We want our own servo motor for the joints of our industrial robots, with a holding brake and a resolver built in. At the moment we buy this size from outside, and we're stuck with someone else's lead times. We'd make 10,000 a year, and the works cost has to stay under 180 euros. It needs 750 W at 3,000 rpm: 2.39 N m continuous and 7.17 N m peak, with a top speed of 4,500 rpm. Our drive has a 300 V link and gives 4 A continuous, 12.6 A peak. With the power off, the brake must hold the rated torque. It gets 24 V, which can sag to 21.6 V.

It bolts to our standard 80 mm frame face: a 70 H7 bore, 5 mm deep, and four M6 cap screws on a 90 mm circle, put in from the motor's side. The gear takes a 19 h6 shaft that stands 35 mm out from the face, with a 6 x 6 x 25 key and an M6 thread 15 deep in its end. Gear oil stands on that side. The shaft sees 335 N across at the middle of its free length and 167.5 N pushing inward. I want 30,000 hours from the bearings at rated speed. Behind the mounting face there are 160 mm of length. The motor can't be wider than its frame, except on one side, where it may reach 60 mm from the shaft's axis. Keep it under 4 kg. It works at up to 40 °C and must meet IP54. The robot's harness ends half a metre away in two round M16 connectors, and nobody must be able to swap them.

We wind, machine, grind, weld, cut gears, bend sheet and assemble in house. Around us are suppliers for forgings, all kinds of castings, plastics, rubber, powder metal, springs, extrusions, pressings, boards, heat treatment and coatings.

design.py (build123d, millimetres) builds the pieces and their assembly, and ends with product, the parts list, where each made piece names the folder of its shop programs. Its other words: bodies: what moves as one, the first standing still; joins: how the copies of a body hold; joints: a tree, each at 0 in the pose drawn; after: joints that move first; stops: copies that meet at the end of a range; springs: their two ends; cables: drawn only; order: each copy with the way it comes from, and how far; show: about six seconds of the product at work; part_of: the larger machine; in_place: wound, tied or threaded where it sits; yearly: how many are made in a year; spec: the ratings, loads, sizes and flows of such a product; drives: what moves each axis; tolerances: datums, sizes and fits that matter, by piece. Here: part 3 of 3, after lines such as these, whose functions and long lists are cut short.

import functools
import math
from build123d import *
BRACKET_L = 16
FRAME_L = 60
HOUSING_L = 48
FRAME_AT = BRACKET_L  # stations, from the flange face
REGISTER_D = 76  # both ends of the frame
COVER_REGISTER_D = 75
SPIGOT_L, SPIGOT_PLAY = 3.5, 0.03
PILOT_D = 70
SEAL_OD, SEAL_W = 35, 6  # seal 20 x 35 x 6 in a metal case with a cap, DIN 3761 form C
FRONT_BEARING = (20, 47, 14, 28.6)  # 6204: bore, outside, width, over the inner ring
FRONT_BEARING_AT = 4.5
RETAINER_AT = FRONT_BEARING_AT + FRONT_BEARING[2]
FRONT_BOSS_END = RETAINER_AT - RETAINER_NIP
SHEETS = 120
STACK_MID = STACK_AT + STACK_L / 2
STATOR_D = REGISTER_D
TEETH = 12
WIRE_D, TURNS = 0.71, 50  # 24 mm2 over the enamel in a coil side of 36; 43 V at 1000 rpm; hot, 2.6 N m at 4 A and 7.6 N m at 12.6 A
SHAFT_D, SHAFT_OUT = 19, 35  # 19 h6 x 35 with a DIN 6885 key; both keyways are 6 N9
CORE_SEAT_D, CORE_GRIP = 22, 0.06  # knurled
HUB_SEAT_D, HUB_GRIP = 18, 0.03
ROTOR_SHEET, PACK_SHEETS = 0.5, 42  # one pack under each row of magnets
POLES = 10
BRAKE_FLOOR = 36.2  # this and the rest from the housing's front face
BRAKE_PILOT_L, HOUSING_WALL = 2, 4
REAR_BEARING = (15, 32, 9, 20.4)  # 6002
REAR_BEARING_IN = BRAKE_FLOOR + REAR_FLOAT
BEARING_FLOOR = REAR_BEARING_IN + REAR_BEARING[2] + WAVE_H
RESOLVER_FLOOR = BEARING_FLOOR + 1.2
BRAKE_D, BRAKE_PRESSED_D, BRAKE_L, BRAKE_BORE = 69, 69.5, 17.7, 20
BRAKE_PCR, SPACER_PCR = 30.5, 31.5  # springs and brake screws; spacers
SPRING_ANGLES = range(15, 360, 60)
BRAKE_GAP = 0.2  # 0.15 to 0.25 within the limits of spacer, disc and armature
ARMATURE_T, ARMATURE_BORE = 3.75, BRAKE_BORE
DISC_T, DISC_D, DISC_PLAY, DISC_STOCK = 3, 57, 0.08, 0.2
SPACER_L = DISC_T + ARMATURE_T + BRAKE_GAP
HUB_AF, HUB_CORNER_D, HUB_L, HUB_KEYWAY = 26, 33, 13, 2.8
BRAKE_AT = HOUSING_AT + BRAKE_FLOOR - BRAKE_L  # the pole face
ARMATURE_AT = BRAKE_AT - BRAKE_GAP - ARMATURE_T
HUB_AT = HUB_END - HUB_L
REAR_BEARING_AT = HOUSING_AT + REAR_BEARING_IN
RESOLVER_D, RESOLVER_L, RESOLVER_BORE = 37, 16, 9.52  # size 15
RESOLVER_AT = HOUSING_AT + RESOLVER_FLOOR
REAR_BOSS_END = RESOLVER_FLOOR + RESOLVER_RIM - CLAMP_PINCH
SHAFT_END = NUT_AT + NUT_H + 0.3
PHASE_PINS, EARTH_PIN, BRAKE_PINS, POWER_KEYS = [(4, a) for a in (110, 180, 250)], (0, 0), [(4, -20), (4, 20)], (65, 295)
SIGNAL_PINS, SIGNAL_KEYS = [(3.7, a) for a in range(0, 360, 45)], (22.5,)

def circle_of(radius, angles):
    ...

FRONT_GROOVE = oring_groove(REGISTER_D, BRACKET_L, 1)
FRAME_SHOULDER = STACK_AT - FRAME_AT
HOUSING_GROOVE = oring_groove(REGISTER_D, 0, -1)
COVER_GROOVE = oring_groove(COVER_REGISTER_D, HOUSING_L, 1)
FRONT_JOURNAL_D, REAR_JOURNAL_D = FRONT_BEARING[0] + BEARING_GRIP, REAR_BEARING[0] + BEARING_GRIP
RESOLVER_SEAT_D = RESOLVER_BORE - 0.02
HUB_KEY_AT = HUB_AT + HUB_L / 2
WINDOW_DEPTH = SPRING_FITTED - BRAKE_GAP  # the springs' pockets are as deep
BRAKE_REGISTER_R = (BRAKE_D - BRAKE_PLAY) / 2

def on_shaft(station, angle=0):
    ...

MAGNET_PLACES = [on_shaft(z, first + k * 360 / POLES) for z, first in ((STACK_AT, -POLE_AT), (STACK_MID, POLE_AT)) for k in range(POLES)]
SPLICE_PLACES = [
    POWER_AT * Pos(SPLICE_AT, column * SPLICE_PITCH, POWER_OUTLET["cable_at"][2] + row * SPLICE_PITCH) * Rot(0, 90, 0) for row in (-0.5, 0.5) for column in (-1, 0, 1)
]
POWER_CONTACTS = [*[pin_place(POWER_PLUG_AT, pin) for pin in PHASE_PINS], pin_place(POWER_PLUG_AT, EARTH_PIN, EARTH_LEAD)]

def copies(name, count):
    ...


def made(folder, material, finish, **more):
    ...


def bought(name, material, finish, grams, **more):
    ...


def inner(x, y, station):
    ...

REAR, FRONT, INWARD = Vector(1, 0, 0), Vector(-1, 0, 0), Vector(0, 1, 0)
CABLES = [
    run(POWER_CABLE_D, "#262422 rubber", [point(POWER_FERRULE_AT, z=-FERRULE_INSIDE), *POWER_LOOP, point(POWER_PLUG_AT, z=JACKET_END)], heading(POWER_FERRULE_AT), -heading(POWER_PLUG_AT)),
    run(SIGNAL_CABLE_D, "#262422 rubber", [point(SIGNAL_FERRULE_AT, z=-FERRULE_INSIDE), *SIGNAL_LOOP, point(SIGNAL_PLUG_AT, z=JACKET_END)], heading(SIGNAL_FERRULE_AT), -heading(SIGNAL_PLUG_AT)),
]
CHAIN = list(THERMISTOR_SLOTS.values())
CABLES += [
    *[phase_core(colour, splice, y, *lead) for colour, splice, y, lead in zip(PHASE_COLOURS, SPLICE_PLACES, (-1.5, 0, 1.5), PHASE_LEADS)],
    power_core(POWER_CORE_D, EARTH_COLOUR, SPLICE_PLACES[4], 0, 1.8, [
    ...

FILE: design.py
STATOR_SHEETS, ROTOR_SHEETS = copies("Stator lamination", SHEETS), copies("Rotor lamination", 2 * PACK_SHEETS)
FRONT_PACK, REAR_PACK = ROTOR_SHEETS[:PACK_SHEETS], ROTOR_SHEETS[PACK_SHEETS:]
THERMISTORS, THERMISTOR_SLEEVES = copies("Thermistor", len(CHAIN)), copies("Thermistor sleeve", len(CHAIN))
COILS, LINERS, MAGNETS, SPRINGS = copies("Stator coil", TEETH), copies("Slot liner", TEETH), copies("Rotor magnet", 2 * POLES), copies("Brake spring", len(SPRING_ANGLES))
AXIS = [1, 0, 0]


def put(names, way, travel):
    return {"put": [names] if isinstance(names, str) else names, "from": [round(v, 4) for v in way], "travel": travel}


def stacked(sheets, way):
    return [{"put": sheets[:1]}, *[put(sheet, way, 1) for sheet in sheets[1:]]]


def plug(name, contacts):
    return put([f"{name} plug {part}-1" for part in ("shell", "gland", "insert")] + contacts, (0, 0, 1), 25)


POWER_PLUG_NAME = "round power connector M16 x 0.75, 3 + PE + 2 pins, earth leading, 630 V 16 A, cable coupler"
SIGNAL_PLUG_NAME = "round signal connector M16 x 0.75, 8 pins, 160 V 8 A, shielded cable coupler"
LINK_NAME = "wire-to-wire connector, 8 ways, pitch 1.25, keyed, 125 V 1 A"
SEAL_NAME = "rotary shaft seal 20 x 35 x 6, metal case with cap, FKM"
RESOLVER_NAME = "brushless frameless resolver size 15, 37 x 16, bore 9.52, 7 V 10 kHz"
CASTING, NICKEL = "cast aluminium", "nickel"
LENGTH_LIMIT = 0.05  # on each length in the chain from the front bearing to the brake, the rear bearing and the resolver


def face(r, station, limit=LENGTH_LIMIT):
    return {"at": [0, r, station], "place": limit}


def groove_root(root_d, z0, z1):
    return {"at": [root_d / 2, 0, (z0 + z1) / 2], "size": "h8"}


product = {
    "name": "Robot servo motor, 80 mm frame, 750 W, with brake and resolver",
    "yearly": 10000,
    "part_of": "industrial robot",
    "pieces": {
        "Front bracket": made("front_bracket", "aluminium A380", CASTING),
        "Frame": made("frame", "aluminium 6063-T6", "#2d2a26 paint"),
        "Rear housing": made("rear_housing", "aluminium A380", CASTING),
        "Resolver cover": made("resolver_cover", "aluminium A380", CASTING),
        "Bearing retainer": made("bearing_retainer", "steel DC01", "zinc steel"),
        "Stator lamination": made("stator_lamination", "electrical steel M270-35A", "steel"),
        "End insulator": made("end_insulator", "PPS-GF40", "#e6dfc8 plastic"),
        "Slot liner": made("slot_liner", "PET", "#f2f0e6 plastic"),  # polyester film faced with aramid paper, class F
        "Connection board": made("connection_board", "FR4", "green"),
        "Shaft": made("shaft", "steel C45", "bright steel"),
        "Rotor lamination": made("rotor_lamination", "electrical steel M400-50A", "steel"),
        "Balance ring": made("balance_ring", "aluminium 5052-H32", "aluminium"),
        "Brake hub": made("brake_hub", "sintered steel", "steel"),
        "Friction disc": made("friction_disc", "bakelite", "#5a4632 plastic"),  # resin-bonded brake lining with a friction of 0.35 or more
        "Brake body": made("brake_body", "sintered steel", "blackened steel"),  # soft-magnetic iron powder
        "Brake bobbin": made("brake_bobbin", "PBT-GF30 V0", "#e6dfc8 plastic"),
        "Brake spring": made("brake_spring", "spring steel", "steel"),
        "Brake armature": made("brake_armature", "mild steel S235", "nickel"),
        "Brake spacer": made("brake_spacer", "stainless steel 303", "stainless steel"),
        "Brake plate": made("brake_plate", "mild steel S235", "nickel"),
        "Resolver clamp": made("resolver_clamp", "stainless spring steel 301", "stainless steel", flexible=True),
        "Power outlet": made("power_outlet", "PBT-GF30 V0", "#262422 plastic"),
        "Feedback outlet": made("feedback_outlet", "PBT-GF30 V0", "#262422 plastic"),
        "Power gasket": made("power_gasket", "rubber NBR", "black rubber"),
        "Feedback gasket": made("feedback_gasket", "rubber NBR", "black rubber"),
        "Stator coil": bought(f"enamelled copper wire {WIRE_D} mm, class H, stator winding of {TURNS} turns, 0.26 ohm", "copper", "copper", 21),
        "Stator potting": bought("epoxy potting resin, mineral-filled, class H, 1 W/m K", "epoxy", "#3a3632 plastic", 62),
        "Brake coil": bought("enamelled copper wire 0.265 mm, brake coil of 1000 turns, 43 ohm, 24 V 13 W, holds 2.8 N m at least", "copper", "copper", 69),
        "Thermistor": bought("PTC thermistor 150 C, DIN 44082, one for each phase, two leads insulated for 2.5 kV", "PET", "blue plastic", 0.1),
        "Thermistor sleeve": bought("double-wall shrink cap of polyester and aramid paper, resin-sealed, class F, 4 kV", "PET", "#f2f0e6 plastic", 0.1),
        "Rotor magnet": bought("arc magnet NdFeB N40UH, nickel-plated", "neodymium", NICKEL, 4.9),
        "Magnet binding": bought("glass banding tape with epoxy resin, class H", "glass fibre", "#c9c08a plastic", 2.1),
        "Key tape": bought("paper masking tape 12 mm", "paper", "#e9e0a0 paint", 0.1),
        "Warning label": bought("hot-surface warning label, ISO 7010 W017, side 50, self-adhesive polyester, to 150 C", "PET", "yellow plastic", 0.1),
        "Front bearing outer ring": {"bought": "BEARING 6204"},
        "Front bearing inner ring": {"bought": "BEARING 6204"},
        "Rear bearing outer ring": {"bought": "BEARING 6002"},
        "Rear bearing inner ring": {"bought": "BEARING 6002"},
        "Wave washer": bought("wave spring washer for bearing 6002, 31.6 x 25 x 0.35, 50 N", "spring steel", "bright steel", 0.8, flexible=True),
        "Front circlip": bought("shaft circlip DIN 471 20 x 1.2, groove 19 x 1.3", "spring steel", "blackened spring steel", 1.3, flexible=True),
        "Rear circlip": bought("shaft circlip DIN 471 15 x 1, groove 14.3 x 1.1", "spring steel", "blackened spring steel", 0.7, flexible=True),
        "Shaft key": bought("parallel key DIN6885 AB 6 x 6 x 25, steel C45", "steel C45", "bright steel", 6.8),
        "Hub key": bought("parallel key DIN6885 A 6 x 6 x 12, steel C45", "steel C45", "bright steel", 3),
        "Shaft seal case": bought(SEAL_NAME, "steel", "#c4c4ba paint", 7),
        "Shaft seal lip": bought(SEAL_NAME, "rubber FKM", "black rubber", 2.5),
        "Frame O-ring": {"bought": "ORING 74x1"},
        "Cover O-ring": {"bought": "ORING 73x1"},
        "Resolver stator": bought(RESOLVER_NAME, "stainless steel", "stainless steel", 50),
        "Resolver rotor": bought(RESOLVER_NAME, "steel", "#6f7a3a paint", 18),
        "Resolver nut, thread lock": {"bought": "ISO4035 M8x1"},
        "Body screw": {"bought": "ISO4762 M4x75", "finish": NICKEL},
        "Spring washer": bought("spring lock washer M4, DIN 7980, square section, 4.1 x 7 x 1.2", "spring steel", NICKEL, 0.2),
        "Cover screw, thread lock": {"bought": "ISO7045 M3x12", "finish": NICKEL},
        "Retainer screw, thread lock": {"bought": "ISO7380 M3x8"},
        "Plate screw, thread lock": {"bought": "ISO7380 M3x16"},
        "Brake screw, thread lock": {"bought": "ISO4762 M3x10"},
        "Clamp screw, thread lock": {"bought": "ISO7045 M3x6"},
        "Earth washer": bought("spring lock washer M3, DIN 7980, square section, 3.1 x 5.6 x 1", "spring steel", NICKEL, 0.1),
        "Earth screw": {"bought": "ISO7045 M3x6"},
        "Power outlet screw, thread lock": {"bought": "ISO7045 M2x6", "finish": NICKEL},
        "Feedback outlet screw, thread lock": {"bought": "ISO7045 M2x6", "finish": NICKEL},
        "Earth lug": bought("crimp ring terminal M3, bare, 0.5-1.5 mm2", "copper, tinned", "tin", 0.4),
        "Splice": bought("crimp splice to 0.75 mm2 in a shrink sleeve lined with adhesive, 600 V", "copper, tinned", "black plastic", 0.1),
        "Screw sleeve": bought("knurled compression limiter for M2, 3.2 x 2.2", "brass", "brass", 0.1),
        "Link socket": bought(LINK_NAME, "PA66", "#e6dfc8 plastic", 0.5),
        "Link plug": bought(LINK_NAME, "PA66", "#e6dfc8 plastic", 0.4),
        "Power ferrule": bought("insulating strain relief bush with collars, for 7 mm cable", "PA66", "#262422 plastic", 0.1),
        "Feedback ferrule": bought("crimp ferrule with collars, cable strain relief for 6 mm", "brass", NICKEL, 0.4),
        "Power plug shell": bought(POWER_PLUG_NAME, "brass", NICKEL, 30),
        "Power plug gland": bought(POWER_PLUG_NAME, "brass", NICKEL, 20),
        "Power plug insert": bought(POWER_PLUG_NAME, "PBT", "#f25a0a plastic", 2),
        "Power plug contact": bought(POWER_PLUG_NAME, "brass", "gold", 0.1),
        "Power plug brake contact": bought(POWER_PLUG_NAME, "brass", "gold", 0.1),
        "Feedback plug shell": bought(SIGNAL_PLUG_NAME, "brass", NICKEL, 30),
        "Feedback plug gland": bought(SIGNAL_PLUG_NAME, "brass", NICKEL, 20),
        "Feedback plug insert": bought(SIGNAL_PLUG_NAME, "PBT", "#58a81e plastic", 2),
        "Feedback plug contact": bought(SIGNAL_PLUG_NAME, "brass", "gold", 0.1),
    },
    "bodies": {
        "stator": ["Front bracket-1"],
        "rotor": [
            "Shaft-1", *ROTOR_SHEETS, *MAGNETS, "Magnet binding-1", *copies("Balance ring", 2), "Front bearing inner ring-1", "Rear bearing inner ring-1", "Front circlip-1",
            "Rear circlip-1", "Shaft key-1", "Key tape-1", "Hub key-1", "Brake hub-1", "Resolver rotor-1", "Resolver nut, thread lock-1",
            "Friction disc-1",  # it turns with the hub but floats along it
        ],
        "armature": ["Brake armature-1"],
    },
    "joins": [
        *[[a, b, "weld"] for a, b in zip(STATOR_SHEETS, STATOR_SHEETS[1:])],  # four laser seams down the notches
        *[[sheet, "Frame-1", "press"] for sheet in STATOR_SHEETS],  # the frame is shrunk on hot, up to its shoulder, with retaining compound
        ["End insulator-1", STATOR_SHEETS[0], "glue"], ["End insulator-2", STATOR_SHEETS[-1], "glue"],  # held by the winding and the resin, as the next two
        *[[liner, coil, "glue"] for liner, coil in zip(LINERS, COILS)],
        *[[coil, insulator, "glue"] for coil in COILS for insulator in copies("End insulator", 2)],
        *[[thermistor, sleeve, "glue"] for thermistor, sleeve in zip(THERMISTORS, THERMISTOR_SLEEVES)],
        *[["Stator potting-1", name, "glue"] for name in ("Frame-1", "Connection board-1", *copies("End insulator", 2), *COILS, *THERMISTOR_SLEEVES)],
        *[[coil, "Connection board-1", "solder"] for coil in COILS],
        *[[a, b, "press"] for pack in (FRONT_PACK, REAR_PACK) for a, b in zip(pack, pack[1:])],  # peg in pit, in the die
        *[[sheet, "Shaft-1", "press"] for sheet in ROTOR_SHEETS + copies("Balance ring", 2)],  # on the knurl
        *[[magnet, f"Balance ring-{k // POLES + 1}", "glue"] for k, magnet in enumerate(MAGNETS)],  # the bond that carries the torque lies on the core, between its ribs
        *[["Magnet binding-1", magnet, "glue"] for magnet in MAGNETS],
        ["Front bearing inner ring-1", "Shaft-1", "press"], ["Rear bearing inner ring-1", "Shaft-1", "press"],  # a sleeve pushes on each inner ring alone
        ["Brake hub-1", "Shaft-1", "press"],  # over its key, up to the shoulder
        ["Shaft seal case-1", "Front bracket-1", "press"],
        *[[sleeve, "Power outlet-1", "press"] for sleeve in copies("Screw sleeve", 2)],
        ["Link socket-1", "Rear housing-1", "glue"],  # a bead of silicone
        ["Warning label-1", "Resolver cover-1", "glue"],
        ["Key tape-1", "Shaft-1", "glue"], ["Key tape-1", "Shaft key-1", "glue"],
        ["Brake coil-1", "Brake bobbin-1", "linked"], ["Brake bobbin-1", "Brake body-1", "glue"],  # bobbin and coil are potted in epoxy
        ["Power ferrule-1", "Power outlet-1", "glue"], ["Feedback ferrule-1", "Feedback outlet-1", "glue"],  # the collars hold it in its slot, and sealant closes the gap
    ],
    "joints": [
        {"name": "brake release", "type": "slide", "on": "stator", "moves": "armature", "at": inner(0, 0, ARMATURE_AT), "axis": AXIS, "range": [0, BRAKE_GAP]},
        {"name": "shaft", "type": "hinge", "on": "stator", "moves": "rotor", "at": inner(0, 0, FRONT_BEARING_AT), "axis": AXIS, "after": {"brake release": BRAKE_GAP}},
    ],
    "stops": [
        {"joint": "brake release", "at": 0, "between": ["Brake armature-1", "Friction disc-1"]},
        {"joint": "brake release", "at": BRAKE_GAP, "between": ["Brake armature-1", "Brake body-1"]},
    ],
    "springs": [
        {"copy": name, "from": ["armature", inner(*p, BRAKE_AT - BRAKE_GAP)], "to": ["stator", inner(*p, BRAKE_AT + WINDOW_DEPTH)]}
        for name, p in zip(SPRINGS, circle_of(BRAKE_PCR, SPRING_ANGLES))
    ],
    "drives": [{"joint": "shaft", "by": [COILS[0], MAGNETS[0]], "rated": 2.39, "peak": 7.17, "speed": 3000 * 6, "brake": True}],  # all coils and magnets drive; the rated speed, 4500 rpm at most
    # Drive, fuses, current limit and stop circuit stand in the robot's cabinet. Rails:
    #   three phases from a 300 V link, 4 A rated, 12.6 A peak: power plug, power cable, splices, board pads U, V, W, twelve coils in star
    #   24 V 0.55 A from the brake output, cut by the stop circuit: power plug, two yellow cores, brake coil
    #   thermistor input, under 2.5 V: feedback plug, two brown cores, link, three thermistors in series
    #   earth: power plug, green-yellow core, lug on the rear housing
    #   7 V 10 kHz 50 mA excitation, sine and cosine inputs: feedback plug, feedback cable, three pairs, link, resolver
    "cables": CABLES,
    "order": [
        {"group": "stator", "steps": [
            *stacked(STATOR_SHEETS, REAR),
            put("End insulator-1", FRONT, 4), put(LINERS, REAR, 46), put("End insulator-2", REAR, 4),
            {"put": COILS, "in_place": "wound"}, put(THERMISTOR_SLEEVES, REAR, 20), put(THERMISTORS, REAR, 20), put("Connection board-1", REAR, 10),
            put("Frame-1", FRONT, 65), {"put": ["Stator potting-1"], "in_place": "poured"},
        ]},
        {"group": "front pack", "steps": stacked(FRONT_PACK, FRONT)}, {"group": "rear pack", "steps": stacked(REAR_PACK, REAR)},
        {"group": "rotor", "steps": [
            {"put": ["Balance ring-1"]}, put("@front pack", REAR, 1), put("@rear pack", REAR, 1), put("Balance ring-2", REAR, 1),
            put("Shaft-1", FRONT, 115),  # it pushes out the keyed mandrel on which rings and packs are stacked
            *[put(name, Plane(place).x_dir, 6) for name, place in zip(MAGNETS, MAGNET_PLACES)],
            {"put": ["Magnet binding-1"], "in_place": "wound"},
            put("Hub key-1", Plane(on_shaft(0)).x_dir, 20), put("Brake hub-1", REAR, 70),
        ]},
        {"group": "brake coil", "steps": [{"put": ["Brake bobbin-1"]}, {"put": ["Brake coil-1"], "in_place": "wound"}]},
        # The brake is closed over a square mandrel, which centres the disc and clocks it to the lead slot.
        {"group": "brake", "steps": [
            {"put": ["Brake body-1"]}, put("@brake coil", FRONT, 15), put(SPRINGS, FRONT, 15), put("Brake armature-1", FRONT, 10), put(copies("Brake spacer", 3), FRONT, 12),
            put("Friction disc-1", FRONT, 10), put("Brake plate-1", FRONT, 10), put(copies("Plate screw, thread lock", 3), FRONT, 20),
        ]},
        {"group": "rear end", "steps": [
            {"put": ["Rear housing-1"]}, put("Wave washer-1", FRONT, 60), put("Earth lug-1", REAR, 15), put("Earth washer-1", REAR, 15), put("Earth screw-1", REAR, 20),
            put("Frame O-ring-2", FRONT, 6), put("Cover O-ring-1", REAR, 10),
        ]},
        {"group": "front end", "steps": [
            {"put": ["Front bracket-1"]}, put(["Front bearing outer ring-1", "Front bearing inner ring-1"], REAR, 25),
            put("Bearing retainer-1", REAR, 10), put(copies("Retainer screw, thread lock", 3), REAR, 15), put("Frame O-ring-1", REAR, 10),
        ]},
        # The motor is built on its rotor. For each bearing the shaft's other end stands on the anvil, so no force goes through the balls.
        {"put": ["@rotor"]}, put("@front end", FRONT, 65), put("Front circlip-1", FRONT, 45), put("@stator", REAR, 127),
        # The brake slides on the hub in the open and with no force; the bearing is pressed on after it, and the housing slips over both.
        put("@brake", REAR, 65), put(["Rear bearing outer ring-1", "Rear bearing inner ring-1"], REAR, 35), put("Rear circlip-1", REAR, 25), put("@rear end", REAR, 75),
        put(copies("Spring washer", 4), REAR, 50), put(copies("Body screw", 4), REAR, 125), put(copies("Brake screw, thread lock", 3), REAR, 25),

        # Direct current from U to V and W, with the brake lifted, pulls the rotor to its zero; the resolver's stator is turned to read zero there, and clamped.
        put(["Resolver stator-1", "Resolver rotor-1"], REAR, 22), put("Resolver nut, thread lock-1", REAR, 10), put("Resolver clamp-1", REAR, 20), put(copies("Clamp screw, thread lock", 3), REAR, 25),
        put(["Link socket-1", "Link plug-1"], REAR, 20), put("Resolver cover-1", REAR, 25), put(copies("Cover screw, thread lock", 4), REAR, 35), put("Warning label-1", REAR, 10),
        {"group": "power outlet", "steps": [{"put": ["Power outlet-1"]}, put(copies("Screw sleeve", 2), INWARD, 6)]},
        put("Power gasket-1", -INWARD, 8), put(copies("Splice", len(SPLICE_PLACES)), -INWARD, 12), put("Power ferrule-1", -INWARD, 12), put("@power outlet", -INWARD, 15),
        put(copies("Power outlet screw, thread lock", 2), -INWARD, 20), plug("Power", copies("Power plug contact", len(POWER_CONTACTS)) + copies("Power plug brake contact", len(BRAKE_PINS))),
        put("Feedback gasket-1", -INWARD, 8), put("Feedback ferrule-1", -INWARD, 12), put("Feedback outlet-1", -INWARD, 15),
        put(copies("Feedback outlet screw, thread lock", 2), -INWARD, 20), plug("Feedback", copies("Feedback plug contact", len(SIGNAL_PINS))),
        # The greased seal goes on with its cap outward, over a sleeve that covers the keyway.
        put(["Shaft seal case-1", "Shaft seal lip-1"], FRONT, 42), put("Shaft key-1", FRONT, 30), {"put": ["Key tape-1"], "in_place": "wound"},
    ],
    "show": [
        {"move": {"brake release": BRAKE_GAP}, "seconds": 0.5},
        {"move": {"shaft": 1080}, "seconds": 2.5},
        {"move": {"shaft": 810}, "seconds": 1},
        {"move": {"shaft": 0}, "seconds": 1.5},
        {"move": {"brake release": 0}, "seconds": 0.5},
    ],
    "tolerances": {
        "Front bracket": {"general": "ISO 2768-mK", "datums": [[0, 37.5, 0], [PILOT_D / 2, 0, -2]], "features": [
            {"at": [PILOT_D / 2, 0, -2], "size": "h7", "ra": 1.6},
            {"at": [FRONT_BEARING[1] / 2, 0, FRONT_BEARING_AT + 7], "size": "H7", "position": 0.03, "ra": 0.8},
            {"at": [SEAL_OD / 2, 0, 1], "size": "H8", "position": 0.05, "ra": 1.6},
            {"at": [(REGISTER_D - SPIGOT_PLAY) / 2, 0, BRACKET_L + 0.5], "size": "h7", "position": 0.03},
            groove_root(*FRONT_GROOVE), face(22, FRONT_BEARING_AT, 0.03), face(25, FRONT_BOSS_END, 0.03), face(39.2, BRACKET_L),
        ]},
        "Frame": {"general": "ISO 2768-mK", "datums": [[0, 39.2, 0], [REGISTER_D / 2, 0, 2]], "features": [
            {"at": [REGISTER_D / 2, 0, 2], "size": "H7"},
            {"at": [STATOR_D / 2, 0, STACK_MID - FRAME_AT], "size": "H6", "position": 0.03, "ra": 1.6},
            face(37.2, FRAME_SHOULDER), face(39.2, FRAME_L),
        ]},
        "Rear housing": {"general": "ISO 2768-mK", "datums": [[0, 39, 0], [(REGISTER_D - SPIGOT_PLAY) / 2, 0, -0.5]], "features": [
            {"at": [(REGISTER_D - SPIGOT_PLAY) / 2, 0, -0.5], "size": "h7"},
            {"at": [REAR_BEARING[1] / 2, 0, REAR_BEARING_IN + 5], "size": "H7", "position": 0.03, "ra": 0.8},
            {"at": [RESOLVER_D / 2, 0, RESOLVER_FLOOR + 1.5], "size": "H7", "position": 0.03},
            {"at": [BRAKE_D / 2, 0, BRAKE_FLOOR - BRAKE_PILOT_L / 2], "size": "H7", "position": 0.03},
            {"at": [(COVER_REGISTER_D - SPIGOT_PLAY) / 2, 0, HOUSING_L + 0.5], "size": "h7"},
            groove_root(*HOUSING_GROOVE), groove_root(*COVER_GROOVE),
            face(25, BRAKE_FLOOR), face(14, BEARING_FLOOR), face(17, RESOLVER_FLOOR), face(20, REAR_BOSS_END), face(38.5, HOUSING_L),
        ]},
        "Resolver cover": {"general": "ISO 2768-mK", "datums": [[0, 38.6, 0], [COVER_REGISTER_D / 2, 0, 2]], "features": [{"at": [COVER_REGISTER_D / 2, 0, 2], "size": "H7"}]},
        "Brake body": {"general": "ISO 2768-mK", "datums": [[0, 14, 0], [BRAKE_REGISTER_R, 0, BRAKE_L - 1]], "features": [
            {"at": [BRAKE_REGISTER_R, 0, BRAKE_L - 1], "size": "h8"}, face(25, BRAKE_L),
        ]},
        "Brake spacer": {"general": "ISO 2768-mK", "datums": [[0, 2, 0]], "features": [face(2, SPACER_L, 0.01)]},
        "Brake armature": {"general": "ISO 2768-mK", "datums": [[0, 25, 0]], "features": [face(25, ARMATURE_T, 0.01)]},
        "Friction disc": {"general": "ISO 2768-mK", "datums": [[0, 26, 0]], "features": [face(26, DISC_T, 0.03)]},
        "Brake hub": {"general": "ISO 2768-mK", "datums": [[0, 12, 0], [0, HUB_SEAT_D / 2, HUB_L / 2]], "features": [{"at": [0, HUB_SEAT_D / 2, HUB_L / 2], "size": "H6"}, face(12, HUB_L, 0.1)]},
        "Shaft": {"general": "ISO 2768-mK", "datums": [[11.5, 0, RETAINER_AT], [0, FRONT_JOURNAL_D / 2, FRONT_BEARING_AT + 7]], "features": [
            {"at": [0, SHAFT_D / 2, -SHAFT_OUT / 2], "size": "h6", "position": 0.03, "ra": 0.8},
            {"at": [0, FRONT_JOURNAL_D / 2, FRONT_BEARING_AT + 7], "size": "h5", "ra": 0.4},
            {"at": [0, REAR_JOURNAL_D / 2, REAR_BEARING_AT + 5], "size": "h5", "position": 0.01, "ra": 0.4},
            {"at": [0, (CORE_SEAT_D + CORE_GRIP) / 2, STACK_MID], "size": "h7", "position": 0.03},
            {"at": [0, (HUB_SEAT_D + HUB_GRIP) / 2, HUB_KEY_AT], "size": "h5", "position": 0.02},
            {"at": [0, RESOLVER_SEAT_D / 2, RESOLVER_AT + 5], "size": "h6", "position": 0.01, "ra": 0.8},
            face(10, HUB_AT), face(8.2, REAR_BEARING_AT), face(6, RESOLVER_AT), face(2.5, SHAFT_END, 0.1),
        ]},
    },
    "spec": {
        "grams": 3620, "volts": 300, "watts": 750, "ip": 54, "rpm": 3000,
        "mates": [["Front bracket-1", "PCD 90"]],
        "loads": [
            {"on": "Shaft-1", "newtons": 335, "way": [0, 0, -1], "at": inner(0, 0, -SHAFT_OUT / 2)},
            {"on": "Shaft-1", "newtons": 167.5, "way": AXIS, "at": inner(0, 0, -SHAFT_OUT)},
            {"joint": "shaft", "newton_metres": 7.17},
        ],
    },
}
